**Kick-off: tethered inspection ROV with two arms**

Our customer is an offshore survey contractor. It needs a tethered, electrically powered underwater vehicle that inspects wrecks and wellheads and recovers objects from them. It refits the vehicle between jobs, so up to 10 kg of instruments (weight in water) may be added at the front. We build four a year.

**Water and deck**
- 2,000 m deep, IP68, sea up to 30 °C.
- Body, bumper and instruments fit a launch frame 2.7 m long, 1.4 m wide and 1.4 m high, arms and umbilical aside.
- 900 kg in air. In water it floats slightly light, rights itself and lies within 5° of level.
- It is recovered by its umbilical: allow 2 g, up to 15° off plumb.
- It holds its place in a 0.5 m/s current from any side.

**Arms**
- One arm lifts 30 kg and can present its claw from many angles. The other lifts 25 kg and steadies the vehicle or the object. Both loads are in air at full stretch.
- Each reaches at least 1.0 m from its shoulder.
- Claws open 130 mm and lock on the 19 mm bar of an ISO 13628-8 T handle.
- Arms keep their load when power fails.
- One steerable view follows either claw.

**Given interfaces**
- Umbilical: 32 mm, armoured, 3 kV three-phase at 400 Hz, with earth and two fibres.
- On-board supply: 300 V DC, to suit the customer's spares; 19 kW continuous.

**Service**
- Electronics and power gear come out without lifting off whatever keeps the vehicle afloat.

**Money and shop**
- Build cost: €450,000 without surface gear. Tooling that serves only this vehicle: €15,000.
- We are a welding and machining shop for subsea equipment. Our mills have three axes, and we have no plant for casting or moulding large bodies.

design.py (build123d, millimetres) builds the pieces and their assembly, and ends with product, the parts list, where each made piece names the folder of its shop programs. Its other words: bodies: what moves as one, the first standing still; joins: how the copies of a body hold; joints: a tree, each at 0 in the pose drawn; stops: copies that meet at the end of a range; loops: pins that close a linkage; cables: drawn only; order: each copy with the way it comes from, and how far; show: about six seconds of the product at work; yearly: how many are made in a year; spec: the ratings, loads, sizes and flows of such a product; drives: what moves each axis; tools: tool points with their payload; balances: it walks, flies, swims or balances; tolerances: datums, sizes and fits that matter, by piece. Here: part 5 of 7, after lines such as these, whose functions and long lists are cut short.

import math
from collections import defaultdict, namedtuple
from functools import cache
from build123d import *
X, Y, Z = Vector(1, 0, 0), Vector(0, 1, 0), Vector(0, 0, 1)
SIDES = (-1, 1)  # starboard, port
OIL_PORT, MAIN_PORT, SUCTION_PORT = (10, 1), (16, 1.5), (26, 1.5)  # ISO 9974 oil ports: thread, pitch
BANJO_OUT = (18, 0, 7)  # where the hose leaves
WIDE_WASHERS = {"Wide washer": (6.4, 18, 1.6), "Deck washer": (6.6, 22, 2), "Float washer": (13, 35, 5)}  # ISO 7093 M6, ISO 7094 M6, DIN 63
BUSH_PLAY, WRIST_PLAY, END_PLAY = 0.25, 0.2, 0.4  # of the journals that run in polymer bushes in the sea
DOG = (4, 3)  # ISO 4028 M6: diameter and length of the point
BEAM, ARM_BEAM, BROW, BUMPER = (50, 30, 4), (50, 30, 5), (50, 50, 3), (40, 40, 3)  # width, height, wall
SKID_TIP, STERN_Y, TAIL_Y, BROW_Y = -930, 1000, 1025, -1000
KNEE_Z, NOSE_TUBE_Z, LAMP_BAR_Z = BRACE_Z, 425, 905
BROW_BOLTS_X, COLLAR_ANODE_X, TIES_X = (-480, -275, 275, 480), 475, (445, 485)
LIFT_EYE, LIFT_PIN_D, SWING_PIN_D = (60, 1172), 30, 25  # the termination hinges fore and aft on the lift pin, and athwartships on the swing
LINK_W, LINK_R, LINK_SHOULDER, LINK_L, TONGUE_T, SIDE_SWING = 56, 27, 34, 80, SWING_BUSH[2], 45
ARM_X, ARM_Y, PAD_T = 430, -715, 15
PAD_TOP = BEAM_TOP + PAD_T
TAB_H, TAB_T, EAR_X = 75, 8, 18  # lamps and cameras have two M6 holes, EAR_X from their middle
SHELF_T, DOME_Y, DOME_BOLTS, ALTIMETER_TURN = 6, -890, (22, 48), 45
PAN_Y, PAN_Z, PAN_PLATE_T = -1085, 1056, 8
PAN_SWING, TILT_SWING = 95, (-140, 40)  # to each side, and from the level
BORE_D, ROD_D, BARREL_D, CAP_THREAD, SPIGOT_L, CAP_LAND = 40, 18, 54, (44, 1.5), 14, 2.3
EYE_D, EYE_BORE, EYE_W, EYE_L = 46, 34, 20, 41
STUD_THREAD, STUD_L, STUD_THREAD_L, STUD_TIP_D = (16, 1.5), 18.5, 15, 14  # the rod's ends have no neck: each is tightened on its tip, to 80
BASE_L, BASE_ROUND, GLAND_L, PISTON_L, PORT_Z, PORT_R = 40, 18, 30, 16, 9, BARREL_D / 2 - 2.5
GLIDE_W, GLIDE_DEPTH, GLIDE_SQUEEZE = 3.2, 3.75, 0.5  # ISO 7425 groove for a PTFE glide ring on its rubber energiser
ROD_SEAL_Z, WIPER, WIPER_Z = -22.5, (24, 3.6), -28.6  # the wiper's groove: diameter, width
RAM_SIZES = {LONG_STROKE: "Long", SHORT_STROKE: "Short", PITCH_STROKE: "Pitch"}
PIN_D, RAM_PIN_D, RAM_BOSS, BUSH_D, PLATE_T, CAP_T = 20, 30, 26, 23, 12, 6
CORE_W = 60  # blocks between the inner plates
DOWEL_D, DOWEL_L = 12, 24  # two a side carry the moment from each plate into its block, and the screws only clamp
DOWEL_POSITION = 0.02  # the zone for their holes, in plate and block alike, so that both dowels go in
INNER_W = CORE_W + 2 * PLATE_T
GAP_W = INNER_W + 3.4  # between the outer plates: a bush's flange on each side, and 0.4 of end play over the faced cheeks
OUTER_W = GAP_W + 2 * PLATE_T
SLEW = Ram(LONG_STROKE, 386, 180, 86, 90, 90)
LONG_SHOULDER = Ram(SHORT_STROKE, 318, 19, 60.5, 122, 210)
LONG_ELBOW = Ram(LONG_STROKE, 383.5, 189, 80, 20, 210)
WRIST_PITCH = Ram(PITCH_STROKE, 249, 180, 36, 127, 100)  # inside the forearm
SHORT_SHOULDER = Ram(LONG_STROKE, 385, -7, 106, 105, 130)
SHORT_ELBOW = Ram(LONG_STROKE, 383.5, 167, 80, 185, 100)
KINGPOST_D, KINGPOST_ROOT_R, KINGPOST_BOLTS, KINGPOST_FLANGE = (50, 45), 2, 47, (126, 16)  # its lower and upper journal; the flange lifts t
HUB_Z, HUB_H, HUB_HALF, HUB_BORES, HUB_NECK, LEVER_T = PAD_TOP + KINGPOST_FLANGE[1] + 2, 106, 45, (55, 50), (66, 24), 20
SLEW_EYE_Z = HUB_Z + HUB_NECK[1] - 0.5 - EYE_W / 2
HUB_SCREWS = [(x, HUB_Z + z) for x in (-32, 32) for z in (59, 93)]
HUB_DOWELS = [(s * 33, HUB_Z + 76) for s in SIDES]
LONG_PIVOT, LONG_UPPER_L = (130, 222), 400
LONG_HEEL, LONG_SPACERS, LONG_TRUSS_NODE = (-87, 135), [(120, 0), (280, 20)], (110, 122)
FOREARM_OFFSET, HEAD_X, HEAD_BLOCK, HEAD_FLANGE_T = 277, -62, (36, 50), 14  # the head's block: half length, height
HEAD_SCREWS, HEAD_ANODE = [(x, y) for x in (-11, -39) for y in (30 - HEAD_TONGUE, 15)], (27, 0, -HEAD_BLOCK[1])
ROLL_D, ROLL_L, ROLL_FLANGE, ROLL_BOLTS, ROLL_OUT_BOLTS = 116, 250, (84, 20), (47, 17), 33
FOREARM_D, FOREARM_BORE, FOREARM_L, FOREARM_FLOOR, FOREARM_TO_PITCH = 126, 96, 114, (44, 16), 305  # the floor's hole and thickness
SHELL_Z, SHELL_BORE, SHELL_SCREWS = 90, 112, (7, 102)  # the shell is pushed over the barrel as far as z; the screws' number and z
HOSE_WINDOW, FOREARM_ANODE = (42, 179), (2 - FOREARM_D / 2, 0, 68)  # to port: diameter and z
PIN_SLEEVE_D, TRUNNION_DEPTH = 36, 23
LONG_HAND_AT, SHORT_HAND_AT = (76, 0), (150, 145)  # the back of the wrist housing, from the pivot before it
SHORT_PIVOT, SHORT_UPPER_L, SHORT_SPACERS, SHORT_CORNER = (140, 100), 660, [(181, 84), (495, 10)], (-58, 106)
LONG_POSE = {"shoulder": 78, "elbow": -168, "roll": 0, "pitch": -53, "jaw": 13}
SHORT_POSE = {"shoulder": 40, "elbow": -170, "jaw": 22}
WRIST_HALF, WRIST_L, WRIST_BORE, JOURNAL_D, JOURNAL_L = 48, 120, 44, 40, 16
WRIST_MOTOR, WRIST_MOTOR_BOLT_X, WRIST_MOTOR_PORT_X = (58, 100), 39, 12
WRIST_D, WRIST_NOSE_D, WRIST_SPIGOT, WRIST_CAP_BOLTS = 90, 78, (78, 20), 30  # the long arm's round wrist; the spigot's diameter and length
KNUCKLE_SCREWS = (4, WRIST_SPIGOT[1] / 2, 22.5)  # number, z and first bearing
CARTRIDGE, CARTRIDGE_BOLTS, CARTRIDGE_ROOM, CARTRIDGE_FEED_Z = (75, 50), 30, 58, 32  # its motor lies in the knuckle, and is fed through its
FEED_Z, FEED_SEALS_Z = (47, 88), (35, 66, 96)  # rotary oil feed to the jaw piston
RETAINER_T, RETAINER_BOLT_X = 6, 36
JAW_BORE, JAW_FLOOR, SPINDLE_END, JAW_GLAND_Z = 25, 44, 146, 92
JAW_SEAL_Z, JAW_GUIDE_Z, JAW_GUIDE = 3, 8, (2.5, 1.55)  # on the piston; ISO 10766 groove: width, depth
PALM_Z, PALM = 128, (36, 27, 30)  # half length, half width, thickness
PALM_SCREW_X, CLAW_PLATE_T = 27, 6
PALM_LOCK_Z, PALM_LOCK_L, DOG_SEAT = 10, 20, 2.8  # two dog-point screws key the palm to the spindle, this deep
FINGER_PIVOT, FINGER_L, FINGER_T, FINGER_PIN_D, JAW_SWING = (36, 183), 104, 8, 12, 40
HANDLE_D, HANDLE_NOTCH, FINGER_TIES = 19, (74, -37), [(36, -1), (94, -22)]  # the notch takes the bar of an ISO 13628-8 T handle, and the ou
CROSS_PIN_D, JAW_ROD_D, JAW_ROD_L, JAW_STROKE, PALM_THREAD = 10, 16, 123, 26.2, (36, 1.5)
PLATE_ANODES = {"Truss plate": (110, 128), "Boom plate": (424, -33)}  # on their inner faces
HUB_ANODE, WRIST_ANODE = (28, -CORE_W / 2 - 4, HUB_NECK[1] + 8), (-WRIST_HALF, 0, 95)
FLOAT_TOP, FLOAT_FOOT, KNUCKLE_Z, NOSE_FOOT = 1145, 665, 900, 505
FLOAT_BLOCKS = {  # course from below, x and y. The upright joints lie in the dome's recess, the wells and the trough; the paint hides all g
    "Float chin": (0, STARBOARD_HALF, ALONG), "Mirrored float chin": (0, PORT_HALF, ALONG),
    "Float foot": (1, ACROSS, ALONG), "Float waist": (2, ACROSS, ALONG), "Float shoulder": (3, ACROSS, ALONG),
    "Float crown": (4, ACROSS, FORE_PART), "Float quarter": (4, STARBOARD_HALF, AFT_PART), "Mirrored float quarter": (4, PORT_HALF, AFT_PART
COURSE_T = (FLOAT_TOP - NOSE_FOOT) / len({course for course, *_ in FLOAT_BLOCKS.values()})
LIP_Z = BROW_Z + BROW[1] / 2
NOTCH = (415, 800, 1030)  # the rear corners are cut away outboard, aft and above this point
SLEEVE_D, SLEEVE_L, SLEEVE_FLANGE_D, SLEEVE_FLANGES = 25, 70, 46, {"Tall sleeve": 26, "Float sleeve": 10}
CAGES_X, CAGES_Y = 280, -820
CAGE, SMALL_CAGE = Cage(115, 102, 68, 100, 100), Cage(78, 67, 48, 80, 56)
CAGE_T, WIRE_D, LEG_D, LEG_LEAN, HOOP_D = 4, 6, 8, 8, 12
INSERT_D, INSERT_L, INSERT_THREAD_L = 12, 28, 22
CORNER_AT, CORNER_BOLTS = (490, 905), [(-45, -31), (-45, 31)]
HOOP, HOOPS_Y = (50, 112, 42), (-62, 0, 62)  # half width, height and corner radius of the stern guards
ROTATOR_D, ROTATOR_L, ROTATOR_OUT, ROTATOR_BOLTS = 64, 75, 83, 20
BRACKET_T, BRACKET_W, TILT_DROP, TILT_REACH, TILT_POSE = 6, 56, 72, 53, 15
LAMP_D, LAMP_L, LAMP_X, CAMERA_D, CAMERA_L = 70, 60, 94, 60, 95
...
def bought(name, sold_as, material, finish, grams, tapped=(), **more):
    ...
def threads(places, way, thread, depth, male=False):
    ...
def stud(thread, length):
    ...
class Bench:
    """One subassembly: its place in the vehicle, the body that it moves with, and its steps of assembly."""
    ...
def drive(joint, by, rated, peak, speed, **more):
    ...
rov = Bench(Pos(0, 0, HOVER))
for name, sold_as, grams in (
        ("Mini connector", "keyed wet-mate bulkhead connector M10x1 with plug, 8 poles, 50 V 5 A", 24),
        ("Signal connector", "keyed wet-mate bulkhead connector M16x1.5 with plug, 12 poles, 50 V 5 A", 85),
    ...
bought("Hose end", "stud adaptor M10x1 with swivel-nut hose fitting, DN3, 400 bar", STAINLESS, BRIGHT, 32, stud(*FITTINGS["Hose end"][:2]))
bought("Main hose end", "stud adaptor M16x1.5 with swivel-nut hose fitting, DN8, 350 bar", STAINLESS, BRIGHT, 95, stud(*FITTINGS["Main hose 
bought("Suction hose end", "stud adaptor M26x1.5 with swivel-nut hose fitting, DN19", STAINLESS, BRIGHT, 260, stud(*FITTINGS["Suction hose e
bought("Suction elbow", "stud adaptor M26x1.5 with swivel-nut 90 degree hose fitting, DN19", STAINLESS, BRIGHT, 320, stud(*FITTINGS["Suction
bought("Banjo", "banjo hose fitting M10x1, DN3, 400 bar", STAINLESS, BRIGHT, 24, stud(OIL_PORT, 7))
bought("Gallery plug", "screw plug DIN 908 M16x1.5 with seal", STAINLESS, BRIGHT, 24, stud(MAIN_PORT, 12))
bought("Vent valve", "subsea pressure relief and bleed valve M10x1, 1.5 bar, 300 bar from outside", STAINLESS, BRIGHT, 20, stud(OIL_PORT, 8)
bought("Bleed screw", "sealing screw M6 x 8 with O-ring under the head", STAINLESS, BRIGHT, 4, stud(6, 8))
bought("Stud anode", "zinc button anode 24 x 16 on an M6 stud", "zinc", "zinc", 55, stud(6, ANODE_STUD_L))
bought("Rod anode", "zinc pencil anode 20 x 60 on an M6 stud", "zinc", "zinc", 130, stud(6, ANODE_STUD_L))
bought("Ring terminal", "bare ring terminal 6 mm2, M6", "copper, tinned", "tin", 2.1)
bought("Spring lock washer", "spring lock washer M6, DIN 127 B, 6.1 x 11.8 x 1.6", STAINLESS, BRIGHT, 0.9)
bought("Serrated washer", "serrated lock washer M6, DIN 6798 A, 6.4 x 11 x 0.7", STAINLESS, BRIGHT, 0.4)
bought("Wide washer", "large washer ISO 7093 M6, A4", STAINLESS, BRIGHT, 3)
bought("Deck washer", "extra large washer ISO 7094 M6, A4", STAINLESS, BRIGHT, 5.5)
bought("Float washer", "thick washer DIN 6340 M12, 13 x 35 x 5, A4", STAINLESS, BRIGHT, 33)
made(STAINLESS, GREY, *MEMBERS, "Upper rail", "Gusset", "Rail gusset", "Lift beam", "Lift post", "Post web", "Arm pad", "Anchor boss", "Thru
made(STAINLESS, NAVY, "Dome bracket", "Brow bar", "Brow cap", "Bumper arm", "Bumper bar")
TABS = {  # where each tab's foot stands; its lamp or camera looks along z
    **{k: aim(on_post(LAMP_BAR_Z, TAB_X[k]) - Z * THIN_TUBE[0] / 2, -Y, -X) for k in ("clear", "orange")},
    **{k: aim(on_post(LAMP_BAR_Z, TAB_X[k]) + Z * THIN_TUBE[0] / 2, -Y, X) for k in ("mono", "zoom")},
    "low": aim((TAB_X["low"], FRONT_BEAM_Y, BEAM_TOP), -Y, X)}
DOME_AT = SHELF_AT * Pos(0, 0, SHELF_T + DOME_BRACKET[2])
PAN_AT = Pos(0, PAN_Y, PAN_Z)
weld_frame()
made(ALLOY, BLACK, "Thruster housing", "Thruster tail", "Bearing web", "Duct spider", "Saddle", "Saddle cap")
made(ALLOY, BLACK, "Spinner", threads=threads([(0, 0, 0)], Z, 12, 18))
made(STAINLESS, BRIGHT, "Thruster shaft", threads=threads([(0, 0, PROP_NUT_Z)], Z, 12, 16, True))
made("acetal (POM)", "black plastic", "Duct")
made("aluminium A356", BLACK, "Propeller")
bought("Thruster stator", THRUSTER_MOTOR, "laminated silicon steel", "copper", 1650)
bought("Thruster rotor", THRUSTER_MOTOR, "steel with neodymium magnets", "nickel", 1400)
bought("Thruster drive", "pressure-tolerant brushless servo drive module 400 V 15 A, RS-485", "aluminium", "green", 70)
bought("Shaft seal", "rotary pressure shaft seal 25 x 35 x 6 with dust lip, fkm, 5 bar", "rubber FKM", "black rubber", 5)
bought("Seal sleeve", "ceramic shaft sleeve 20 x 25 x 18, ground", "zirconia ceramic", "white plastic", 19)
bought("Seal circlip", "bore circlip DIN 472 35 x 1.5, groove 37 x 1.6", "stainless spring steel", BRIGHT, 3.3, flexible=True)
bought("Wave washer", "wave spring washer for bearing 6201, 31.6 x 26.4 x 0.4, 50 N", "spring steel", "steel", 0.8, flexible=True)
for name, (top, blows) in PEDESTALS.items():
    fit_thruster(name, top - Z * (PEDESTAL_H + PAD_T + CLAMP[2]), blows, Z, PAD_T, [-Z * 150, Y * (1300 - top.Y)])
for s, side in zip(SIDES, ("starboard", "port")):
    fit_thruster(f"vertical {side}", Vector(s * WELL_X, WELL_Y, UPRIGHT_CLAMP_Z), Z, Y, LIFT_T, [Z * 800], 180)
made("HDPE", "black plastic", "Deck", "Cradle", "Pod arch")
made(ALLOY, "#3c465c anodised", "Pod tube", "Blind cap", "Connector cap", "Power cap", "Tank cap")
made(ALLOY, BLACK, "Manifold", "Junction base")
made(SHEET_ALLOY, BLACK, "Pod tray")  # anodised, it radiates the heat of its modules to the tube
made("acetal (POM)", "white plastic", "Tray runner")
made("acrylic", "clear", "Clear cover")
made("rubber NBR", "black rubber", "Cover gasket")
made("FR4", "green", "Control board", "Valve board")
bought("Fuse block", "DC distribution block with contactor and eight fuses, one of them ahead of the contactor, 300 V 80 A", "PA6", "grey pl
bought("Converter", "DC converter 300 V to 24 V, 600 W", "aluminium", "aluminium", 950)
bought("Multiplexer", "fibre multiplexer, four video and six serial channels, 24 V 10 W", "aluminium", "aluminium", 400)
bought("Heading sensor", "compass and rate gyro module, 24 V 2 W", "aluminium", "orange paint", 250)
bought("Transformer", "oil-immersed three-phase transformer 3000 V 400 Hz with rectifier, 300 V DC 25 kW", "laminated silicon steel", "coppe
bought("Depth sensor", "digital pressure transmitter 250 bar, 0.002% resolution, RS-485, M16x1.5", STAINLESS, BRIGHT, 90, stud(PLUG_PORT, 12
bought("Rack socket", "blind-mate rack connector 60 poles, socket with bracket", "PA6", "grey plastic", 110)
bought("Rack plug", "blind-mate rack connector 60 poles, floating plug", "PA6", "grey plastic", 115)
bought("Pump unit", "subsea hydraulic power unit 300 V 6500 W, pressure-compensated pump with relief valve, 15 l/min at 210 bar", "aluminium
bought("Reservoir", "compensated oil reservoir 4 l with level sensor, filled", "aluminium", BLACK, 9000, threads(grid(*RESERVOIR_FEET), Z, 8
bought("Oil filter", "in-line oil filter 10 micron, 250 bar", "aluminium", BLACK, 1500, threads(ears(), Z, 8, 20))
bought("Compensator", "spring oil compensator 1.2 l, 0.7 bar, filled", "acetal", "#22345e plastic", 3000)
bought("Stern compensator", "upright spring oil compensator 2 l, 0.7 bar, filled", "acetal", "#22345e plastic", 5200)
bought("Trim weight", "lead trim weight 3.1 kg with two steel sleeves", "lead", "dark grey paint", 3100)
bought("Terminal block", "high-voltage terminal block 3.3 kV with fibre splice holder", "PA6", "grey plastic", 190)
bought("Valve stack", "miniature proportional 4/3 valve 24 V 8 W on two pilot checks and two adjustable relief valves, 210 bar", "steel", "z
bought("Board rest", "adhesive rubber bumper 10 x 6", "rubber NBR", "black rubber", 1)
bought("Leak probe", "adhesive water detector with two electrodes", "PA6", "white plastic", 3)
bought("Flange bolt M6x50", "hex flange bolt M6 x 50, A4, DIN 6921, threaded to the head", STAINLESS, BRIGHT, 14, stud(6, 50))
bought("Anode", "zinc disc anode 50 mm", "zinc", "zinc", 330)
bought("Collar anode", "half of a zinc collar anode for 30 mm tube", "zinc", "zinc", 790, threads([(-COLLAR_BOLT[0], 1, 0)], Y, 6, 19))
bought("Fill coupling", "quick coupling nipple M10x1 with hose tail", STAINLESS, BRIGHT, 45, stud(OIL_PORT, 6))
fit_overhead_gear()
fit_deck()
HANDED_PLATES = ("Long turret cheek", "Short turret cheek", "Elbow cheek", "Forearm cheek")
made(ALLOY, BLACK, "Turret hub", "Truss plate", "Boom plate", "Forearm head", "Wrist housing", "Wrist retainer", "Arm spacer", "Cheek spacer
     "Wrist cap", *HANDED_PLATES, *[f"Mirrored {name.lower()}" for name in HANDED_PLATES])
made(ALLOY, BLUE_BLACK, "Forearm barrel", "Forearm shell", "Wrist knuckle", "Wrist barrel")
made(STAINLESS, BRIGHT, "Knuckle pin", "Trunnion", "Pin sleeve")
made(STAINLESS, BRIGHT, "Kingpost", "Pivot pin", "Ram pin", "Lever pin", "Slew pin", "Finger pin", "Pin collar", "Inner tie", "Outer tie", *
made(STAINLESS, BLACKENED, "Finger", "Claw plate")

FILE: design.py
made("acetal (POM)", "black plastic", "Eye spacer")
made("phosphor bronze", "bronze", "Jaw gland")
made(STAINLESS, BRIGHT, "Jaw piston")
made(STAINLESS, BRIGHT, "Wrist spindle", threads=threads([(0, 0, SPINDLE_END)], -Z, PALM_THREAD, SPINDLE_END - PALM_Z - 3.15, True))
made(STAINLESS, BLACKENED, "Palm", threads=threads([(0, 0, 0)], Z, PALM_THREAD, SPINDLE_END - PALM_Z + 2))
made(STAINLESS, BRIGHT, "Cylinder eye", threads=threads([(EYE_L, 0, 0)], -X, STUD_THREAD, STUD_THREAD_L + 1))
made("phosphor bronze", "bronze", "Piston", threads=threads([(0, 0, PISTON_L)], -Z, STUD_THREAD, STUD_THREAD_L + 1))
SPIGOT_THREAD = threads([(0, 0, SPIGOT_L)], -Z, CAP_THREAD, SPIGOT_L - CAP_THREAD_Z, True)
made(STAINLESS, BRIGHT, "Cylinder base", threads=SPIGOT_THREAD)
made("phosphor bronze", "bronze", "Cylinder gland", threads=SPIGOT_THREAD)
for stroke, size in RAM_SIZES.items():
    starts = [(0, 0, BARREL_THREAD_Z[0]), (0, 0, barrel_length(stroke) - BARREL_THREAD_Z[1])]
    made(STAINLESS, BLACKENED, f"{size} barrel", threads=threads(starts, Z, CAP_THREAD, BARREL_THREAD_Z[1] - BARREL_THREAD_Z[0]))
    made(STAINLESS, "chrome", f"{size} rod", threads=threads([(0, 0, -STUD_THREAD_L), (0, 0, rod_length(stroke))], Z, STUD_THREAD, STUD_THREAD_L, True))
ROLL_UNIT, WRIST_UNIT = "hydraulic helical rotary actuator 332 deg, 240 N m at 210 bar", "subsea hydraulic orbital motor 20 cm3, 25 N m at 100 bar, double-keyed 16 mm stainless shaft"
CARTRIDGE_UNIT = "short face-ported hydraulic orbital motor 40 cm3, 50 N m at 100 bar, double-keyed 16 mm stainless shaft"
bought("Roll actuator", ROLL_UNIT, "aluminium", BLUE_BLACK, 5200, threads(grid(*ROLL_BOLTS), Z, 8, 18) + threads(ROLL_PORTS, -X, OIL_PORT, 9))
bought("Roll shaft", ROLL_UNIT, STAINLESS, BLACK, 2300, threads(ring(ROLL_OUT_BOLTS, 4, ROLL_L + ROLL_FLANGE[1], 45), -Z, 8, 16))
bought("Wrist motor", WRIST_UNIT, "steel", "#262a4d paint", 1900, threads(ears(-WRIST_MOTOR[1], WRIST_MOTOR_PORT_X), Z, OIL_PORT, 9))
bought("Wrist motor shaft", WRIST_UNIT, STAINLESS, BRIGHT, 130)
bought("Cartridge motor", CARTRIDGE_UNIT, STAINLESS, BRIGHT, 1500)
bought("Cartridge motor shaft", CARTRIDGE_UNIT, STAINLESS, BRIGHT, 130)
GLIDE_MATERIAL = "rubber NBR behind a PTFE ring"
bought("Rod seal", "glide ring rod seal ISO 7425-2, 18 x 25.5 x 3.2, 400 bar", GLIDE_MATERIAL, "brown plastic", 1.5)
bought("Piston seal", "glide ring piston seal ISO 7425-1, 40 x 32.5 x 3.2, 400 bar", GLIDE_MATERIAL, "brown plastic", 2)
bought("Feed seal", "rotary glide ring seal for swivels, 44 x 36.5 x 3.2, 300 bar", GLIDE_MATERIAL, "brown plastic", 2.5)
bought("Jaw seal", "glide ring piston seal ISO 7425-1, 25 x 17.5 x 3.2, 400 bar", GLIDE_MATERIAL, "brown plastic", 1.3)
bought("Jaw guide ring", "split piston guide ring ISO 10766, 25 x 21.9 x 2.5", "PTFE", "brown plastic", 0.6, flexible=True)
bought("Dog screw", "dog-point set screw ISO 4028 M6 x 20, A4", STAINLESS, BRIGHT, 3.6, stud(6, PALM_LOCK_L - DOG[1]))
bought("Cross pin", "ground dowel pin 10 m6 x 50 to ISO 2338, in galling-resistant stainless steel", "stainless steel S21800", BRIGHT, 30)
BUSH_BRONZE = "tin bronze with graphite"
bought("Finger bush", "self-lubricating plain bush 12 x 14 x 8, for sea water", BUSH_BRONZE, "bronze", 2.5)
bought("Rod wiper", "rod wiper 18 x 24 x 3.6, nbr", "rubber NBR", "black rubber", 1)
TOOL_AXES = Plane((0, 0, 0), x_dir=Y, z_dir=X).location  # turns z along a link
CYLINDERS, STOPS = {}, []
CHECK_VALVES = {"brake": True}  # no brake: pilot check valves trap the oil and hold the load


def pull(bore, rod, bar):
    """Rated and peak force on the rod side; in motion a fifth is lost in hoses and seals."""
    force = bar / 10 * math.pi / 4 * (bore ** 2 - rod ** 2)
    return round(0.8 * force, -2), round(force, -2)


def banjo(bench, at, out, leaves):
    """Fits a banjo, and gives its tip."""
    seat = bench.at(aim(at, out, leaves))
    seat.put("Banjo", travel=25)
    return seat.at(aim(BANJO_OUT, X))


def build_cylinder(name, ram, anchor, base_pin, lever, rod_pin, ports=Z):
    """A double-acting cylinder from a pin of one link to a pin of the next; its ports look along the pins."""
    size = RAM_SIZES[ram.stroke]
    a, b, pin_way = Vector(anchor.point(base_pin)), Vector(lever.point(rod_pin)), Vector(anchor.way(ports))
    length, start = (b - a).length, BASE_L
    end, rod_z = start + barrel_length(ram.stroke), length - EYE_L - rod_length(ram.stroke)
    out = rod_z - PISTON_L - start - SPIGOT_L
    unit = Bench(aim(a, b - a, pin_way.cross(b - a)), f"{name} barrel")
    base, plunger, gland = unit.aside(Pos(0, 0, start)), unit.aside(Pos(0, 0, rod_z), f"{name} rod"), unit.aside(aim((0, 0, end), -Z, -X))
    barrel = unit.put(f"{size} barrel", Pos(0, 0, start))
    plunger.put(f"{size} rod")
    piston = plunger.put("Piston", Pos(0, 0, -PISTON_L), -Z)
    plunger.put("Piston seal", Pos(0, 0, -(PISTON_L + GLIDE_W) / 2), -Z)
    ENDS[name], unit.caps = [], []
    for cap, piece in ((base, "Cylinder base"), (gland, "Cylinder gland")):
        unit.caps.append(cap.put(piece))
        cap.put("O ring 41x2", Pos(0, 0, (CAP_LAND + CAP_THREAD_Z) / 2))
        ENDS[name].append(banjo(cap, (0, PORT_R, -PORT_Z), Y, Z))
    base.put("Plain bush 30x34x20", aim((0, -EYE_W / 2, -BASE_L), Y), -Y, 30, press=unit.caps[0])
    gland.put("Rod seal", Pos(0, 0, ROD_SEAL_Z), -Z)
    gland.put("Rod wiper", Pos(0, 0, WIPER_Z), -Z)
    unit.fit(base, -Z, 30)
    plunger.fit(gland, Z, end)
    eye = unit.aside(aim((0, 0, length), Y, -Z), plunger.body)
    eye.put("Plain bush 30x34x20", Pos(0, 0, -EYE_W / 2), travel=30, press=eye.put("Cylinder eye"))
    plunger.fit(eye, Z, 30)  # piston and eye are tightened against the rod's flats before it enters the barrel
    unit.fit(plunger, Z, end)
    unit.joint(f"{name} cylinder", anchor, Y, (-30, 30))
    plunger.joint(f"{name} stroke", unit, Z, (-out, ram.stroke - out), "slide")
    LOOPS.append({"between": [plunger.body, lever.body], "at": list(b), "axis": list(pin_way)})
    drive(f"{name} stroke", (barrel, piston), *pull(BORE_D, ROD_D, ram.bar), round(ram.lever * math.radians(20)), **CHECK_VALVES)  # 20 deg/s
    unit.ram, unit.length, unit.closed, unit.piston, unit.along = ram, length, length - out, piston, (b - a).normalized()
    unit.pushes = {anchor.body: (a, -unit.along), lever.body: (b, unit.along)}
    CYLINDERS[name] = unit
    return unit


def ram_hinge(name, link, on, axis=Z, at=(0, 0, 0)):
    """The hinge that a cylinder works. Its range ends where the piston meets the base and the gland."""
    unit = CYLINDERS[name]
    (pin, push), far, lever = unit.pushes[link.body], unit.ram.far, unit.ram.lever
    spread = lambda length: math.degrees(math.acos((far ** 2 + lever ** 2 - length ** 2) / (2 * far * lever)))
    sense = math.copysign(1, Vector(link.way(axis)).dot((pin - Vector(link.point(at))).cross(push)))
    ends = [sense * (spread(unit.closed + out) - spread(unit.length)) for out in (0, unit.ram.stroke)]
    link.joint(name, on, axis, sorted(ends), at=at)
    STOPS.extend({"joint": name, "at": end, "between": [unit.piston, cap]} for end, cap in zip(ends, unit.caps))
    unit.stroke_at = lambda angle: math.dist((far, 0), polar(lever, spread(unit.length) + sense * angle)) - unit.length


def by_cylinders(angles):
    """The strokes that bring these hinges to their angles."""
    return {f"{name} stroke": round(CYLINDERS[name].stroke_at(angle)) for name, angle in angles.items()}


def cap_pin(bench, at, out, cap="Pin cap", screw="Sunk screw M8x20", travel=12):
    seat = bench.at(aim(at, out))
    seat.put(cap, travel=travel)
    seat.put(screw, Pos(0, 0, CAP_T), travel=travel + 20)


def pivot_pin(link, at, inboard, cap="Pin cap", pin="Pivot pin"):
    """A pin through both outer plates."""
    link.put(pin, Pos(*at, -OUTER_W / 2), Z * inboard, OUTER_W + 5)
    for s in SIDES:
        cap_pin(link, (*at, s * OUTER_W / 2), Z * s, cap)


def ram_pin(link, at, inboard, side, cap="Ram cap"):
    """Two spacers, brought in from that side, centre a cylinder's base on its pin."""
    link.step([link.copy("Eye spacer", aim((*at, s * GAP_W / 2), Z * -s)) for s in SIDES], Y * side, 70)
    pivot_pin(link, at, inboard, cap, "Ram pin")


def collared_pin(link, at, open_angle, inboard):
    """A flush pin through both inner plates, kept by a collar on each side of the rod eye."""
    seat, length = link.at(Pos(*at, 0) * Rot(0, 0, open_angle - 90)), PINS["Pin collar"][2]
    starts = (-CORE_W / 2, CORE_W / 2 - length)
    seat.step([seat.copy("Pin collar", Pos(0, 0, z)) for z in starts], Y, 50)
    seat.put("Lever pin", Pos(0, 0, -PINS["Lever pin"][2] / 2), Z * inboard, INNER_W + 5)
    seat.screw("Set screw M6x6", [(0, (RAM_PIN_D - BUSH_PLAY) / 2 + 6, z + length / 2) for z in starts], Y)


def handed(piece, s):
    return f"Mirrored {piece.lower()}" if s < 0 and piece in HANDED_PLATES else piece


def press_dowels(link, block, places, s, width):
    link.screw(f"Dowel {DOWEL_D}x{DOWEL_L}", [(*p, s * (width / 2 - DOWEL_L)) for p in places], Z * s, 20, press=block)


MATCHED = [["Forearm head", cheek] for cheek in ("Elbow cheek", "Mirrored elbow cheek")]  # their dowels lie far apart: the holes are reamed through both, and the three stay a set
TOLERANCES = {"together": MATCHED}


def locate_dowels(copy, link, places):
    """States the size and position of a piece's dowel holes."""
    piece, number = copy.rsplit("-", 1)
    own = PLACES[piece][int(number) - 1].inverse()
    holes = [list((own * Pos(*link.point(p))).position) for p in places]
    zone = {} if any(piece in pair for pair in MATCHED) else {"position": DOWEL_POSITION}
    TOLERANCES[piece] = {"general": "ISO 2768-mK", "features": [{"at": at, "d": DOWEL_D, "size": "H7", **zone} for at in holes]}

def fit_cheeks(link, piece, pivot, block, sunk, dowels):
    locate_dowels(block, link, [(*p, s * (CORE_W - PLATE_T) / 2) for p in dowels for s in SIDES])
    for s in SIDES:
        press_dowels(link, block, dowels, s, INNER_W)
        side = link.aside()
        cheek = side.put(handed(piece, s), Pos(0, 0, CORE_W / 2 if s > 0 else -INNER_W / 2))
        locate_dowels(cheek, link, [(*p, s * (CORE_W + PLATE_T) / 2) for p in dowels])
        side.screw("Flanged bush 20x23x11.5x30x1.5", [(*pivot, s * INNER_W / 2)], Z * s, press=cheek)
        link.fit(side, Z * s, 90)
        link.screw("Sunk screw M8x30", [(*p, s * INNER_W / 2) for p in sunk], Z * s)


def fit_outer_plate(link, piece, s):
    """The plastic bushes part each link from the frame's anodes, so it has its own."""
    side = link.aside()
    side.put(handed(piece, s), Pos(0, 0, GAP_W / 2 if s > 0 else -OUTER_W / 2))
    side.screw("Stud anode", [(*PLATE_ANODES[piece], s * GAP_W / 2)], Z * -s)
    link.fit(side, Z * s, 20)


def fit_outer_plates(link, piece, spacers, cap, inboard):
    for s in (-inboard, inboard):
        fit_outer_plate(link, piece, s)
        if s != inboard:
            link.screw("Arm spacer", [(*p, s * GAP_W / 2) for p in spacers], Z * inboard, OUTER_W)
        for p in spacers:
            cap_pin(link, (*p, s * OUTER_W / 2), Z * s, cap, "Sunk screw M8x30")


def fit_finger(jaw, z, way):
    side = jaw.aside(Pos(0, 0, z))
    side.put("Finger bush", travel=20, press=side.put("Finger"))
    jaw.fit(side, way)


def close_block_wrist(hand, claw):
    """The short arm's wrist is a block between its cheeks, with the motor behind it."""
    hand.screw("Stud anode", [WRIST_ANODE], -X)
    hand.put("Wrist retainer", Pos(0, 0, WRIST_L))
    hand.screw("Sunk screw M6x20", ears(WRIST_L + RETAINER_T, RETAINER_BOLT_X), Z)
    motor = hand.step([hand.copy("Wrist motor"), claw.copy("Wrist motor shaft")], -Z, 40)
    hand.screw("Cap screw M8x25", ears(-10, WRIST_MOTOR_BOLT_X), -Z)
    ENDS["short wrist"] = [banjo(hand, p, -Z, Y * s * 0.7 - X) for s, p in zip(SIDES, ears(-WRIST_MOTOR[1], WRIST_MOTOR_PORT_X))]
    ENDS["short jaw"] = [banjo(hand, (WRIST_HALF, 0, z), X, Y * lean - Z) for z, lean in zip(FEED_Z, (0, 0.5))]
    drive("short wrist", motor, 15, 23, 120)  # relief at 100 bar; the feed's seals take 10 N m while the jaw grips


def close_round_wrist(hand, claw):
    """The long arm's wrist is a barrel, whose motor the knuckle will cover."""
    hand.screw("Stud anode", [BARREL_ANODE], -X)
    hand.put("Wrist cap", Pos(0, 0, WRIST_L))
    hand.screw("Sunk screw M6x20", ring(WRIST_CAP_BOLTS, 4, WRIST_L + RETAINER_T, 45), Z)
    motor = hand.step([hand.copy("Cartridge motor"), claw.copy("Cartridge motor shaft")], -Z, 40)
    hand.screw("Cap screw M6x60", ring(CARTRIDGE_BOLTS, 4, -CARTRIDGE[1]), -Z, 70)
    ENDS["long wrist"] = [banjo(hand, at, out, out.cross(Z) * s * 0.25 - Z) for s, (at, out) in zip(SIDES, CARTRIDGE_PORTS)]
    ENDS["long jaw"] = [banjo(hand, (0, 1.5 - WRIST_R, z), -Y, X * lean - Z) for z, lean in zip(FEED_Z, (0, 0.4))]
    drive("long wrist", motor, 40, 48, 120)  # relief at 100 bar; the feed's seals take 10 N m while the jaw grips


def build_hand(arm, link, at, opening, payload, case, close):
    """Rotating jaw cylinder and intermeshing claw; the same on both arms."""
    hand = link.at(Pos(*at, 0) * TOOL_AXES)
    housing = hand.put(case)
    hand.put("Plain bush 40x44x16", way=-Z, press=housing)
    cross_z = FINGER_PIVOT[1] + FINGER_PIVOT[0] * math.tan(math.radians(opening - JAW_SWING / 2))
    core, claw = hand.aside(body=f"{arm} claw"), hand.at(body=f"{arm} claw")
    spindle = core.put("Wrist spindle")
    for z in FEED_SEALS_Z:
        core.put("Feed seal", Pos(0, 0, z), travel=130)
    plunger, gland = core.aside(Pos(0, 0, cross_z - JAW_ROD_L), f"{arm} jaw piston"), core.aside()
    piston = plunger.put("Jaw piston")
    plunger.put("Jaw seal", Pos(0, 0, JAW_SEAL_Z), -Z)
    plunger.put("Jaw guide ring", travel=140)
    guide = gland.put("Jaw gland")
    gland.put("O ring 23.5x2", Pos(0, 0, JAW_GLAND_Z + 6.3), -Z)
    gland.put("O ring 15.5x2", Pos(0, 0, SPINDLE_END + 1.7))
    core.fit(plunger, Z, 130)
    core.fit(gland, Z, 130)
    hand.fit(core, Z, 130)
    hand.put("Plain bush 40x44x16", Pos(0, 0, WRIST_L - JOURNAL_L), press=housing)
    close(hand, claw)
    claw.put("Palm", Pos(0, 0, PALM_Z))
    for s in SIDES:
        claw.screw("Dog screw", [(s * (PALM_THREAD[0] / 2 - DOG_SEAT + PALM_LOCK_L), 0, PALM_Z + PALM_LOCK_Z)], X * s)
    hand.at(body=plunger.body).put("Cross pin", aim((0, -25, cross_z), Y), Y, press=piston)
    for s, tie in zip(SIDES, ("Inner tie", "Outer tie")):
        pivot, gap = (s * FINGER_PIVOT[0], 0, FINGER_PIVOT[1]), PINS[tie][2] / 2
        jaw = hand.at(aim(pivot, Y * s, Z) * Rot(0, 0, opening), f"{arm} {tie.split()[0].lower()} jaw")
        fit_finger(jaw, gap, Z)
        jaw.step([jaw.copy(tie, Pos(*p, -gap)) for p in FINGER_TIES], -Z, 100)
        fit_finger(jaw, -gap - FINGER_T, -Z)
        for t in SIDES:
            jaw.screw("Sunk screw M6x16", [(*p, t * (gap + FINGER_T)) for p in FINGER_TIES], Z * t)
        jaw.joint(f"{jaw.body} pivot", claw, Z, (-opening - 0.3, JAW_SWING - opening + 0.3))
        LOOPS.append({"between": [jaw.body, plunger.body], "type": "slot", "at": hand.point((0, 0, cross_z)), "axis": jaw.way(Z), "along": jaw.way(polar(1, -90 - JAW_SWING / 2))})
    for s in SIDES:
        side = claw.at(aim((0, s * PALM[1], PALM_Z), Y * s, X * -s))
        side.put("Claw plate")
        side.screw("Cap screw M8x16", [(t * PALM_SCREW_X, PALM[2] / 2, CLAW_PLATE_T) for t in SIDES], Z)
    pins = lambda y: [(t * FINGER_PIVOT[0], y, FINGER_PIVOT[1]) for t in SIDES]
    claw.screw("Finger pin", pins(-PALM[1] - CLAW_PLATE_T), Y, 80)
    for s in SIDES:
        claw.washered("Wide washer", "Cap screw M6x12", pins(s * (PALM[1] + CLAW_PLATE_T)), Y * s)
    claw.joint(f"{arm} wrist", hand)
    ends = [FINGER_PIVOT[1] + s * JAW_STROKE / 2 - cross_z for s in SIDES]
    plunger.joint(f"{arm} jaw", claw, Z, ends, "slide")
    STOPS.extend({"joint": f"{arm} jaw", "at": end, "between": [piston, stop]} for end, stop in zip(ends, (spindle, guide)))
    drive(f"{arm} jaw", (spindle, piston), *pull(JAW_BORE, JAW_ROD_D, 210), 10, **CHECK_VALVES)
    TOOLS.append({"on": spindle, "at": hand.point((0, 0, FINGER_PIVOT[1] + HANDLE_NOTCH[0])), "payload_kg": payload})
    ENDS[f"{arm} hand"] = hand
    return housing


def fit_turret(arm, side, cheek, pivot):
    """Sets the turret on its pad; on it x points forward and y up, and the slew lever lies inboard."""
    axes = aim((side * ARM_X, ARM_Y, 0), -X, -Y)
    base, turret = rov.at(Pos(side * ARM_X, ARM_Y, PAD_TOP)), rov.aside(axes, f"{arm} turret")
    upright = turret.at(aim((0, HUB_Z, 0), Y, X * -side))
    hub = upright.put("Turret hub")
    upright.screw("Flanged bush 50x55x24x63x2", [(0, 0, 0)], -Z, press=hub)
    upright.screw("Flanged bush 45x50x30x58x2", [(0, 0, HUB_H)], Z, press=hub)
    upright.screw("Stud anode", [HUB_ANODE], -Y)
    pin = upright.at(aim((*lever_pin(SLEW), HUB_NECK[1] + LEVER_T), -Z))
    fit_cheeks(turret, cheek, pivot, hub, HUB_SCREWS, HUB_DOWELS)
    pin.put("Slew pin", way=-Z, travel=80, press=hub)
    pin.fit(build_cylinder(f"{arm} slew", SLEW, base, (0, SLEW.far, SLEW_EYE_Z - PAD_TOP), upright, (*lever_pin(SLEW), SLEW_EYE_Z - HUB_Z)), Z, 30)
    cap_pin(pin, (0, 0, SLEW_PIN_L), Z, "Ram cap")
    base.put("Kingpost")
    base.screw("Sunk screw M12x30", ring(KINGPOST_BOLTS, 4, KINGPOST_FLANGE[1], 45), Z, 150)
    base.fit(turret, [Z * 125, -Y * 600])
    cap_pin(base, (0, 0, KINGPOST_H), Z, "Broad cap")
    cap_pin(base, (0, SLEW.far, ANCHOR_TOP), Z, "Ram cap", travel=120)
    ram_hinge(f"{arm} slew", turret, rov, Y, (0, HUB_Z + HUB_H / 2, 0))
    ENDS[f"{arm} turret"] = rov.at(axes, turret.body)
    return ENDS[f"{arm} turret"]


def fit_ram(name, ram, anchor, base_pin, lever, rod_pin, open_angle, inboard):
    """Pins a cylinder's rod eye between a link's cheeks."""
    cylinder = build_cylinder(name, ram, anchor, base_pin, lever, rod_pin, -Z)
    Bench(Location(), steps=lever.steps).fit(cylinder, -cylinder.along, 60)
    collared_pin(lever, rod_pin, open_angle, inboard)


def build_forearm(elbow):
    """Head, roll actuator, closed forearm and pitching hand of the long arm."""
    head = elbow.at(Pos(HEAD_X, FOREARM_OFFSET, 0) * TOOL_AXES)
    block = head.put("Forearm head")
    head.screw("Rod anode", [HEAD_ANODE], -Z)
    case = head.at(Pos(0, 0, HEAD_FLANGE_T))
    shaft = case.at(Rot(0, 0, LONG_POSE["roll"]), "long forearm")
    actuator = case.step([case.copy("Roll actuator"), shaft.copy("Roll shaft")], Z, 40)
    head.screw("Cap screw M8x30", grid(*ROLL_BOLTS), -Z, HEAD_BLOCK[1] + 35)
    ENDS["long roll"] = [banjo(case, p, X, -Z) for p in ROLL_PORTS]
    fit_cheeks(elbow, "Elbow cheek", (0, 0), block, **HEAD_FIXINGS)
    barrel = shaft.at(Pos(0, 0, ROLL_L + ROLL_FLANGE[1]))
    barrel.put("Forearm barrel")
    barrel.screw("Cap screw M8x30", ring(ROLL_OUT_BOLTS, 4, FOREARM_FLOOR[1], 45), Z, FOREARM_L + 20)
    barrel.screw("Stud anode", [FOREARM_ANODE], -X)
    tube = barrel.aside()
    shell = tube.put("Forearm shell")
    for s in SIDES:
        tube.screw("Flanged bush 20x23x11.5x30x1.5", [(0, s * GAP_W / 2, FOREARM_TO_PITCH)], Y * -s, 20, press=shell)
    barrel.fit(tube, Z, 40)
    for at, out in spokes(FOREARM_R, *SHELL_SCREWS):
        barrel.screw("Sunk screw M6x16", [at], out)
    fork = barrel.at(TOOL_AXES.inverse())
    pivot = (FOREARM_TO_PITCH, 0)
    wrist, lug = fork.aside(Pos(*pivot, 0) * Rot(0, 0, LONG_POSE["pitch"]), "long hand"), far_pin(WRIST_PITCH, pivot)
    build_hand("long", wrist, LONG_HAND_AT, LONG_POSE["jaw"], 30, "Wrist barrel", close_round_wrist)
    hand = ENDS["long hand"]
    knuckle = hand.put("Wrist knuckle", way=-Z)
    for at, out in spokes(WRIST_R, *KNUCKLE_SCREWS):
        hand.screw("Sunk screw M6x16", [at], out)
    cylinder = build_cylinder("long pitch", WRIST_PITCH, fork, lug, wrist, lever_pin(WRIST_PITCH))
    Bench(Location(), steps=wrist.steps).fit(cylinder, -cylinder.along, 80)
    wrist.put("Knuckle pin", Pos(*lever_pin(WRIST_PITCH), -PINS["Knuckle pin"][2] / 2), press=knuckle)
    fork.fit(wrist, X, FOREARM_TO_PITCH + 30)
    for s in SIDES:
        seat = fork.at(aim((*pivot, s * (INNER_W / 2 - TRUNNION_DEPTH)), Z * s), wrist.body)
        seat.put("Trunnion", travel=55, press=knuckle)
        cap_pin(seat, (0, 0, PINS["Trunnion"][2]), Z)
        fork.put("Pin sleeve", aim((*lug, s * OUTER_W / 2), Z * -s), Z * s, 60)
    pivot_pin(fork, lug, 1, "Ram cap", "Ram pin")
    barrel.joint("long roll", elbow, Z, (-166 - LONG_POSE["roll"], 166 - LONG_POSE["roll"]))
    ram_hinge("long pitch", wrist, fork)
    drive("long roll", actuator, 160, 240, 30, **CHECK_VALVES)
    ENDS["long fork"] = fork


def fit_long_arm():
    """Seven functions, to starboard."""
    turret = fit_turret("long", -1, "Long turret cheek", LONG_PIVOT)
    upper, tip = turret.at(Pos(*LONG_PIVOT, 0) * Rot(0, 0, LONG_POSE["shoulder"]), "long upper arm"), (LONG_UPPER_L, 0)
    elbow = upper.aside(Pos(*tip, 0) * Rot(0, 0, LONG_POSE["elbow"]), "long elbow")
    fit_ram("long shoulder", LONG_SHOULDER, upper, far_pin(LONG_SHOULDER), turret, lever_pin(LONG_SHOULDER, LONG_PIVOT), 30, -1)
    fit_outer_plates(upper, "Truss plate", LONG_SPACERS, "Pin cap", -1)
    pivot_pin(upper, (0, 0), -1)
    ram_pin(upper, far_pin(LONG_SHOULDER), -1, 1)
    build_forearm(elbow)
    fit_ram("long elbow", LONG_ELBOW, upper, far_pin(LONG_ELBOW, tip), elbow, lever_pin(LONG_ELBOW), 60, -1)
    upper.fit(elbow, -Y, 200)
    pivot_pin(upper, tip, -1)
    ram_pin(upper, far_pin(LONG_ELBOW, tip), -1, -1)
    ram_hinge("long shoulder", upper, turret)
    ram_hinge("long elbow", elbow, upper)
    ENDS["long upper arm"], ENDS["long bracket"] = upper, elbow


def fit_short_arm():
    """Five functions, to port."""
    turret = fit_turret("short", 1, "Short turret cheek", SHORT_PIVOT)
    upper, tip = turret.at(Pos(*SHORT_PIVOT, 0) * Rot(0, 0, SHORT_POSE["shoulder"]), "short upper arm"), (SHORT_UPPER_L, 0)
    forearm = upper.aside(Pos(*tip, 0) * Rot(0, 0, SHORT_POSE["elbow"]), "short forearm")
    fit_ram("short shoulder", SHORT_SHOULDER, upper, far_pin(SHORT_SHOULDER), turret, lever_pin(SHORT_SHOULDER, SHORT_PIVOT), 90, 1)
    fit_outer_plates(upper, "Boom plate", SHORT_SPACERS, "Broad cap", 1)
    pivot_pin(upper, (0, 0), 1, "Broad cap")
    ram_pin(upper, far_pin(SHORT_SHOULDER), 1, -1, "Broad cap")
    housing = build_hand("short", forearm, SHORT_HAND_AT, SHORT_POSE["jaw"], 25, "Wrist housing", close_block_wrist)
    fit_cheeks(forearm, "Forearm cheek", (0, 0), housing, **hand_fixings(SHORT_HAND_AT))
    forearm.put("Cheek spacer", Pos(*SHORT_CORNER, -CORE_W / 2), -X)
    for s in SIDES:
        cap_pin(forearm, (*SHORT_CORNER, s * INNER_W / 2), Z * s, screw="Sunk screw M8x30")
    fit_ram("short elbow", SHORT_ELBOW, upper, far_pin(SHORT_ELBOW, tip), forearm, lever_pin(SHORT_ELBOW), 185, 1)
    upper.fit(forearm, X + Y * 0.15, 560)
    pivot_pin(upper, tip, 1, "Broad cap")
    ram_pin(upper, far_pin(SHORT_ELBOW, tip), 1, 1)
    ram_hinge("short shoulder", upper, turret)
    ram_hinge("short elbow", forearm, upper)
    ENDS["short upper arm"], ENDS["short bracket"] = upper, forearm


fit_long_arm()
fit_short_arm()
UNSTOWED = {"long slew": {"long shoulder": -75, "long elbow": 20}, "long shoulder": {"long elbow": 20, "long pitch": 45},
            "long elbow": {"long shoulder": -45, "long pitch": 45}, "short slew": {"short shoulder": -8}}
for name, angles in UNSTOWED.items():  # the arms leave the frame before these axes have their whole range
    next(joint for joint in JOINTS if joint["name"] == f"{name} stroke")["after"] = by_cylinders(angles)


# The float is rigid syntactic foam, 420 kg/m3: epoxy and glass microspheres, in ready-made blocks that are each tested to 300 bar.
made("foam", "#f2df3a paint", *FLOAT_BLOCKS)
made(STAINLESS, BRIGHT, *SLEEVE_FLANGES)
bought("Threaded insert", "blind bonded threaded insert M6, 12 x 28, grooved", STAINLESS, BRIGHT, 16, threads([(0, 0, 0)], -Z, 6, INSERT_THREAD_L))


def fit_float():
    """Courses, sleeves and inserts are bedded in microsphere-filled epoxy, which leaves the sea no air to crush."""
    bench, courses = rov.aside(), defaultdict(list)
    for name, (layer, *_) in FLOAT_BLOCKS.items():
        courses[layer].append(bench.put(name, travel=200, glue=courses[layer - 1] + courses[layer]))
    around = lambda p: next(f"{name}-1" for name, (layer, x, y) in FLOAT_BLOCKS.items() if layer == (p.Z - NOSE_FOOT) // COURSE_T and x[0] < p.X < x[1] and y[0] < p.Y < y[1])
    for piece, seat in sleeve_seats():
        bench.put(piece, Pos(seat), -Z, glue=around(seat + Z * SLEEVE_L / 2))
    for way, seats in insert_seats():
        bench.step([bench.copy("Threaded insert", aim(seat, way), glue=around(seat - way * INSERT_L / 2)) for seat in seats], way, 45)
    rov.fit(bench, Z, 800)
    for s in SIDES:  # washers and screws are brought in from the side, under the rail
        seats = [seat - Z * (SLEEVE_FLANGES[piece] + BEAM[1]) for piece, seat in sleeve_seats() if seat.X * s > 0]
        for piece, drop in (("Float washer", 0), ("Cap screw M12x55", WIDE_WASHERS["Float washer"][2])):
            rov.step([rov.copy(piece, aim(seat - Z * drop, -Z)) for seat in seats], [-Z * 70, X * s * 120], None)
    rov.washered("Deck washer", "Hex bolt M6x70", [(x, BROW_Y, LIP_Z - BROW[1]) for x in BROW_BOLTS_X], -Z, 75)


made(STAINLESS, BRIGHT, "Pan bracket", "Tilt bracket", "Lamp plate", "Cage base", "Small cage base", "Cage ring", "Small cage ring", "Cage leg", "Small cage leg",
     "Corner bracket", "Corner hoop", "Lift pin", "Swing pin", "Lift link")
made(STAINLESS, BRIGHT, "Termination", threads=threads([(0, 0, SOCKET_Z + 4.15)], Z, SOCKET_THREAD, CONE_Z[0] - SOCKET_Z - 6.15, True))
made(STAINLESS, BRIGHT, "Armour socket", threads=threads([(0, 0, SOCKET_Z)], Z, SOCKET_THREAD, CONE_Z[0] - SOCKET_Z - 5))
EAR_THREADS = threads(ears(), Z, 6, 14)
for body, head, sold_as, finishes, grams, tapped in (
        ("Lamp", "Lamp glass", "subsea LED lamp 24 V 60 W, 3000 m", ("aluminium", "#fffbe0 plastic"), (420, 45), EAR_THREADS),
        ("Camera", "Camera glass", "subsea video camera 24 V 6 W, 3000 m", ("aluminium", "#10141f plastic"), (520, 30), EAR_THREADS),
        ("Dome camera", "Dome glass", "subsea wide-angle dome camera 24 V 12 W, 3000 m", ("#27479e paint", "#141726 plastic"), (3000, 400), threads(grid(*DOME_BOLTS), Z, 6, 14) + threads(ring(*DOME_SCREWS, DOME_COLLAR[2]), -Z, 5, 12)),
        ("Beacon", "Beacon head", "acoustic positioning beacon 24 V 10 W, 3000 m", ("#14235a paint", "#1272dc plastic"), (1900, 500), ()),
        ("Sonar", "Sonar head", "scanning sonar 24 V 15 W, 3000 m", (BLACK, "#dc2a68 plastic"), (3000, 500), ()),
        ("Flasher", "Flasher glass", "self-contained xenon recovery flasher, 3000 m", (BLACK, "clear"), (850, 60), ())):
    bought(body, sold_as, "aluminium", finishes[0], grams[0], tapped)
    bought(head, sold_as, "polyurethane" if "head" in head else "acrylic", finishes[1], grams[1])
ROTATOR_UNIT = "oil-filled subsea rotator, worm gear motor 24 V 20 W with potentiometer, 10 N m"
bought("Rotator", ROTATOR_UNIT, "aluminium", BLACK, 700, threads(ring(ROTATOR_BOLTS, 4, start=45), Z, 6, 14))
bought("Rotator flange", ROTATOR_UNIT, STAINLESS, BRIGHT, 190, threads(ring(ROTATOR_BOLTS, 4, ROTATOR_OUT, 45), -Z, 6, 7.5))
bought("Echo sounder", "forward echo sounder 24 V 3 W, 3000 m", "acetal", "#f4603c plastic", 650, EAR_THREADS)
bought("Altimeter", "acoustic altimeter 24 V 2 W, 3000 m", "acetal", "#a82232 plastic", 300, EAR_THREADS)
bought("Pinger", "self-contained acoustic locator pinger, 3000 m", "aluminium", "#14235a paint", 420)
bought("Bend restrictor", "push-on bend stiffener for 32 mm cable, 60 Shore D", "polyurethane rubber", "#9db53c rubber", 470)
bought("Band clamp", "preformed band clamp with buckle, band 13 x 0.8", STAINLESS, BRIGHT, 21)
bought("Lift bush", "self-lubricating flanged bush 30 x 34 x 26, flange 42 x 2, for sea water", BUSH_BRONZE, "bronze", 50)
bought("Swing bush", "self-lubricating plain bush 25 x 28 x 25, for sea water", BUSH_BRONZE, "bronze", 25)
bought("Potting cone", "socketing resin for wire rope, poured, 0.1 l", "filled polyester resin", "grey plastic", 155)
bought("Cable tie", "cable tie 8 x 200", "PA66", "black plastic", 3)


def fit_can(bench, piece, screw="Cap screw M6x20", grip=TAB_T):
    """A lamp, camera or sounder on z = 0, screwed from behind."""
    tips = bench.unit([name for name in (piece, f"{piece} glass") if name in PIECES], Z, 20)
    bench.screw(screw, ears(-grip), -Z)
    return tips[0]

def fit_front_gear():
    for name, piece in (("clear", "Lamp"), ("orange", "Echo sounder"), ("low", "Lamp"), ("mono", "Camera"), ("zoom", "Camera")):
        ENDS[name] = fit_can(rov.at(TABS[name] * Pos(0, TAB_H, TAB_T / 2) * Rot(0, 0, 0 if name == "low" else 180)), piece)
    bracket = rov.at(DOME_AT)
    ENDS["altimeter"] = fit_can(bracket.at(Rot(0, 0, ALTIMETER_TURN) * aim((0, 0, -SHELF_T), -Z, -X)), "Altimeter", "Sunk screw M6x16", SHELF_T)
    ENDS["dome"], = bracket.unit(["Dome camera", "Dome glass"], Z, 45)
    bracket.screw("Cap screw M6x16", grid(*DOME_BOLTS, -SHELF_T), -Z)
    bracket.screw("Cap screw M5x10", ring(*DOME_SCREWS, DOME_COLLAR[2]), Z, 80)
    for s in SIDES:
        for x in TIES_X:
            rov.form("Cable tie", "tied", aim(on_post(LAMP_BAR_Z, s * x), X, Y), tie="Cross tube-3")


def fit_rotator(name, fixed, turning, span):
    flange = turning.copy("Rotator flange")
    ENDS[name], = fixed.unit(["Rotator", flange], Z, 20)
    turning.joint(name, fixed, Z, span, at=(0, 0, ROTATOR_L))
    drive(name, (flange.replace(" flange", ""), flange), 10, 14, 20, brake=True)  # no brake: its worm locks itself


def fit_pan_and_tilt():
    bolts = lambda z: ring(ROTATOR_BOLTS, 4, z, 45)
    hanger = rov.at(PAN_AT * aim((0, 0, 0), -Z, -X))
    pan = hanger.at(body="camera pan")
    fit_rotator("pan", hanger, pan, (-PAN_SWING, PAN_SWING))
    hanger.screw("Cap screw M6x20", bolts(-PAN_PLATE_T), -Z)
    pan.put("Pan bracket", Pos(-PAN_LEG, 0, ROTATOR_OUT))
    pan.screw("Cap screw M6x12", bolts(ROTATOR_OUT + BRACKET_T), Z)
    axle = pan.at(aim((BRACKET_T - PAN_LEG, 0, ROTATOR_OUT + TILT_DROP), X, -Y))
    tilt = axle.at(Rot(0, 0, -TILT_POSE), "camera tilt")
    fit_rotator("tilt", axle.at(Rot(0, 0, 90)), tilt, [TILT_POSE + end for end in TILT_SWING])
    axle.screw("Cap screw M6x16", bolts(-BRACKET_T), -Z)
    head = tilt.aside(aim((TILT_REACH, 0, ROTATOR_OUT / 2), X, Z))
    head.put("Tilt bracket", aim((PAN_LEG, 0, 0), -Z, -X))
    head.put("Lamp plate")
    ENDS["pilot camera"] = fit_can(head.at(Pos(0, 0, BRACKET_T)), "Camera", "Cap screw M6x22", 2 * BRACKET_T)
    ENDS["port lamp"], ENDS["starboard lamp"] = [fit_can(head.at(aim((s * LAMP_X, 0, BRACKET_T), Z, -X)), "Lamp", "Cap screw M6x16", BRACKET_T) for s in SIDES]
    tilt.fit(head, X, 90)
    tilt.screw("Cap screw M6x12", bolts(ROTATOR_OUT + BRACKET_T), Z)


def fit_cage(x, cage, prefix, pieces):
    seat = rov.at(Pos(x, CAGES_Y, FLOAT_TOP))
    guard = seat.aside()
    base = guard.put(f"{prefix} base")
    legs = guard.step([guard.copy(f"{prefix} leg", at, weld=base) for at in cage_legs(cage)], Z, 45)
    guard.put(f"{prefix} ring", Pos(0, 0, cage.height - WIRE_D / 2), weld=legs)
    seat.fit(guard, Z, 30)
    seat.screw("Cap screw M6x16", cage_bolts(cage, CAGE_T), Z)
    ENDS[pieces[0].lower()] = seat.at(Pos(0, 0, CAGE_T)).unit(pieces, Z, 350)
    seat.screw("Cap screw M4x8", instrument_bolts(cage, CAGE_T + FLANGE_T), Z, 110)


def fit_top_gear():
    fit_cage(-CAGES_X, CAGE, "Cage", ("Beacon", "Beacon head"))
    fit_cage(0, SMALL_CAGE, "Small cage", ("Flasher", "Flasher glass"))
    fit_cage(CAGES_X, CAGE, "Cage", ("Sonar", "Sonar head"))
    for s in SIDES:
        seat = rov.at(aim((s * CORNER_AT[0], CORNER_AT[1], NOTCH[2]), Z, X * s))
        guard = seat.aside()
        bracket = guard.put("Corner bracket", Pos(NOTCH[0] - CORNER_AT[0], 0, 0))
        guard.step([guard.copy("Corner hoop", Pos(0, y, CAGE_T), weld=bracket) for y in HOOPS_Y], Z, 100)
        guard.put("Pinger", Pos(0, 0, CAGE_T), Y, 140)
        guard.screw("Cap screw M4x8", [(0, t * 32, CAGE_T + FLANGE_T) for t in SIDES], Z)
        seat.fit(guard, Z, 130)
        seat.screw("Cap screw M6x16", [(*p, CAGE_T) for p in CORNER_BOLTS], Z)


def fit_termination():
    """A cardan: the umbilical's pull passes through both pins, whichever way it leads."""
    post, link = rov.at(Pos(0, *LIFT_EYE)), rov.aside(aim((0, *LIFT_EYE), (0, *polar(1, TERMINATION_RESTS[0])), X), "lift link")
    fork, half = link.aside(Pos(0, 0, LINK_L), "termination"), PINS["Lift pin"][2] / 2
    block = link.put("Lift link")
    for s in SIDES:
        link.screw("Lift bush", [(s * LINK_W / 2, 0, 0)], X * s, press=block)
    link.screw("Swing bush", [(0, -TONGUE_T / 2, LINK_L)], Y, press=block)
    socket = fork.put("Armour socket")
    cuff = fork.aside()
    stiffener = cuff.put("Bend restrictor", Rot(0, 0, TETHER_BEARING), press=socket)
    for z in reversed(NECK_GROOVES_Z):
        cuff.put("Band clamp", Pos(0, 0, z + NECK_GROOVE[0] / 2), -Z, 60, clamp=stiffener)
    fork.fit(cuff, Z, 60)
    fork.form("Potting cone", "poured", glue=socket)
    clevis = fork.put("Termination", way=-Z)
    for x, y, z in ring(SOCKET_R + 6, 4, SOCKET_LOCK_Z, 45):
        fork.screw("Set screw M6x6", [(x, y, z)], (x, y, 0))
    fork.fit(link, -Z)
    fork.put("Swing pin", aim((0, -CLEVIS_HALF, 0), Y), Y, 70)
    for s in SIDES:
        cap_pin(fork, (0, s * CLEVIS_HALF, 0), Y * s, "Ram cap")
    rov.fit(fork, Z)
    post.put("Lift pin", aim((-half, 0, 0), X), X)
    for s in SIDES:
        cap_pin(post, (s * half, 0, 0), X * s, "Broad cap")
    swing = (0, TERMINATION_RESTS[1] - TERMINATION_RESTS[0])
    link.joint("umbilical", rov, X, swing, holds_by="load")  # both follow the tether
    fork.joint("umbilical swing", link, Y, (-SIDE_SWING, SIDE_SWING), holds_by="load")
    STOPS.extend({"joint": "umbilical", "at": end, "between": [block, f"Post web-{k}"]} for k, end in enumerate(swing, 1))
    STOPS.extend({"joint": "umbilical swing", "at": s * SIDE_SWING, "between": [clevis, block]} for s in SIDES)
    ENDS["termination"] = fork


fit_front_gear()
fit_float()
fit_pan_and_tilt()
fit_top_gear()
fit_termination()


# ---------------------------------------------------------------- Cables and hoses
Corner = namedtuple("Corner", "before after at")  # the bodies that hold the cable before and after the bend
ROUTES = {  # the straight out of the first plug, the corners, and the straight into the last plug; but for the loops to starboard
    "umbilical core": (CONE_Z[0] - CORE_EXIT_Z + 4, (85, 140, 740), (70, 320, 740), (20, 320, 900), (0, 115, 900), 55),  # a free loop gives the hinge its slack
    "3 kV": (65, (300, 560, 340), (450, 700, 230), 50),
    "fibres": (45, (-385, 330, 380), 30),
    "300 V": (60, (465, 700, 245), (-495, 565, 350), 65),
    "pump": (45, (-450, 415, 125), 55),
    "24 V": (60, (-460, 400, 130), 45),
    "bus": (40, (-390, 360, 215), 45),
    "transformer tank earth": (20, (480, 940, 60), 15),
    "power pod earth": (15, (-480, 450, 70), 15),
    "control pod earth": (20, (440, 310, 75), 25),
    "junction box earth": (20, (-170, 210, 610), 40),
    "fore starboard": (15, (-565, 395, 140), (-565, 200, 565), (-550, -10, 535), (-550, 55, 455), (-545, 80, 370), (-580, -335, 400), (-190, -520, 435), 55),
    "vertical starboard": (115, 50),
    "aft starboard": (30, (-495, 560, 330), 115),
    "aft port": (60, (-410, 640, 200), (-230, 685, 240), (405, 505, 370), 95),
    "fore port": (25, (-445, 445, 210), (-345, 135, 270), (-275, -150, 435), 65),
    "vertical port": (25, (-425, 490, 245), (-405, 355, 240), (-215, 320, 305), (160, 215, 315), 170),
    "starboard lamp": (30, (-310, -970, 990), (-250, -1210, 1035), (-100, -1250, 1080), 65),
    "mono": (65, 35),
    "beacon": (75, 100),
    "clear": (25, (-175, -1230, 795), 45),
    "altimeter": (20, 30),
    "level": (100, 45),
    "pilot camera": (65, (250, -1025, 895), (170, -1155, 1020), (60, -1020, 1000), (10, -1000, 830), 55),
    "port lamp": (35, (285, -1030, 985), (260, -1210, 1040), (100, -1250, 1100), 85),
    "tilt": (20, (190, -1025, 955), (95, -1165, 1005), (40, -970, 1000), 45),
    "pan": (140, (305, -740, 935), 65),
    "sonar": (165, (320, -945, 845), 25),
    "zoom": (105, 20),
    "orange": (35, (340, -925, 870), (350, -955, 920), 25),
    "dome": (60, (235, -655, 380), 80),
    "low": (55, (535, -510, 95), (405, -565, 205), 30),
    "valves": (50, (275, -235, 170), 25),
    "delivery": (55, (365, -110, 195), 95),
    "pressure": (70, (190, -315, 100), 80),
    "long return": (65, 80),
    "filtered return": (55, 35),
    "short return": (40, (-85, -285, 200), (-205, -200, 270), 55),
    "fore starboard oil": (20, (-550, 610, 380), (-405, 210, 410), (-315, -55, 465), (-220, -265, 505), 125),
    "vertical starboard oil": (20, (-595, 580, 540), (-410, 250, 435), 35),
    "aft starboard oil": (60, (-560, 520, 380), 50),
    "fore port oil": (40, (465, 470, 285), (400, 165, 400), (380, 40, 440), (215, -165, 485), 140),
    "vertical port oil": (10, (380, 305, 385), (370, 280, 385), 30),
    "aft port oil": (60, (560, 520, 380), 50),
    "motor oil": (15, (-305, 55, 490), (-340, -180, 255), 15),
    "valve pack oil": (20, 75),
    "junction box oil": (230, (140, 405, 505), 60),
    "transformer oil": (35, (365, 130, 450), (400, 420, 330), (420, 740, 130), 50),
    "fill 1": (30, (-170, 655, 505), (-215, 635, 455), 25),
    "fill 2": (30, 35),
    "fill 3": (25, (-230, 525, 510), (-315, 225, 495), (-310, 90, 535), 100),
    "fill 4": (15, (195, 160, 285), 50),
    "fill 5": (45, 40),
    "fill 6": (25, (175, 640, 505), (230, 620, 450), 25),
    "long jaw A": (175, 25),
    "long jaw B": (20, (-4, -185, 15), 25),
    "long wrist A": (230, 10),
    "long wrist B": (130, 35),
    "long pitch A": (284, (40, -22, -45), (172, -57, 15), 55),
    "long pitch B": (198, (40, -31, -12), (158, -24, -40), (137, -57, 34), 12),
    "long roll A": (45, (-200, 300, -25), 25),
    "long roll B": (65, (20, 165, -110), (-80, 355, -40), 20),
    "long elbow A": (10, (130, -125, -95), (120, -85, -30), 10),
    "long elbow B": (220, (125, -105, -60), 35),
    "long shoulder A": (90, (60, 50, -85), 15),
    "long shoulder B": (160, (35, 90, -140), 165),
    "long slew A": (155, 45),
    "long slew B": (100, 115),
    "short jaw A": (55, (45, 95, -45), (100, 210, -60), 15),
    "short jaw B": (55, (-25, 75, -40), (55, 110, 35), 130),
    "short wrist A": (40, (10, 45, -65), 10),
    "short wrist B": (170, (55, 90, -5), 15),
    "short elbow A": (75, (40, -30, -60), (370, 140, -70), (385, 110, -40), 15),
    "short elbow B": (20, (60, 10, -60), (255, 125, -70), (335, 120, -30), 60),
    "short shoulder A": (15, (35, -40, -70), (130, -60, -40), 30),
    "short shoulder B": (15, (65, 5, -100), (175, -80, -40), (200, -25, -25), 25),
    "short slew A": (85, 75),
    "short slew B": (25, 75),
}


def corners(bench, *points, before=None):
    return [Corner((before or bench).body, bench.body, Vector(bench.point(p))) for p in points]
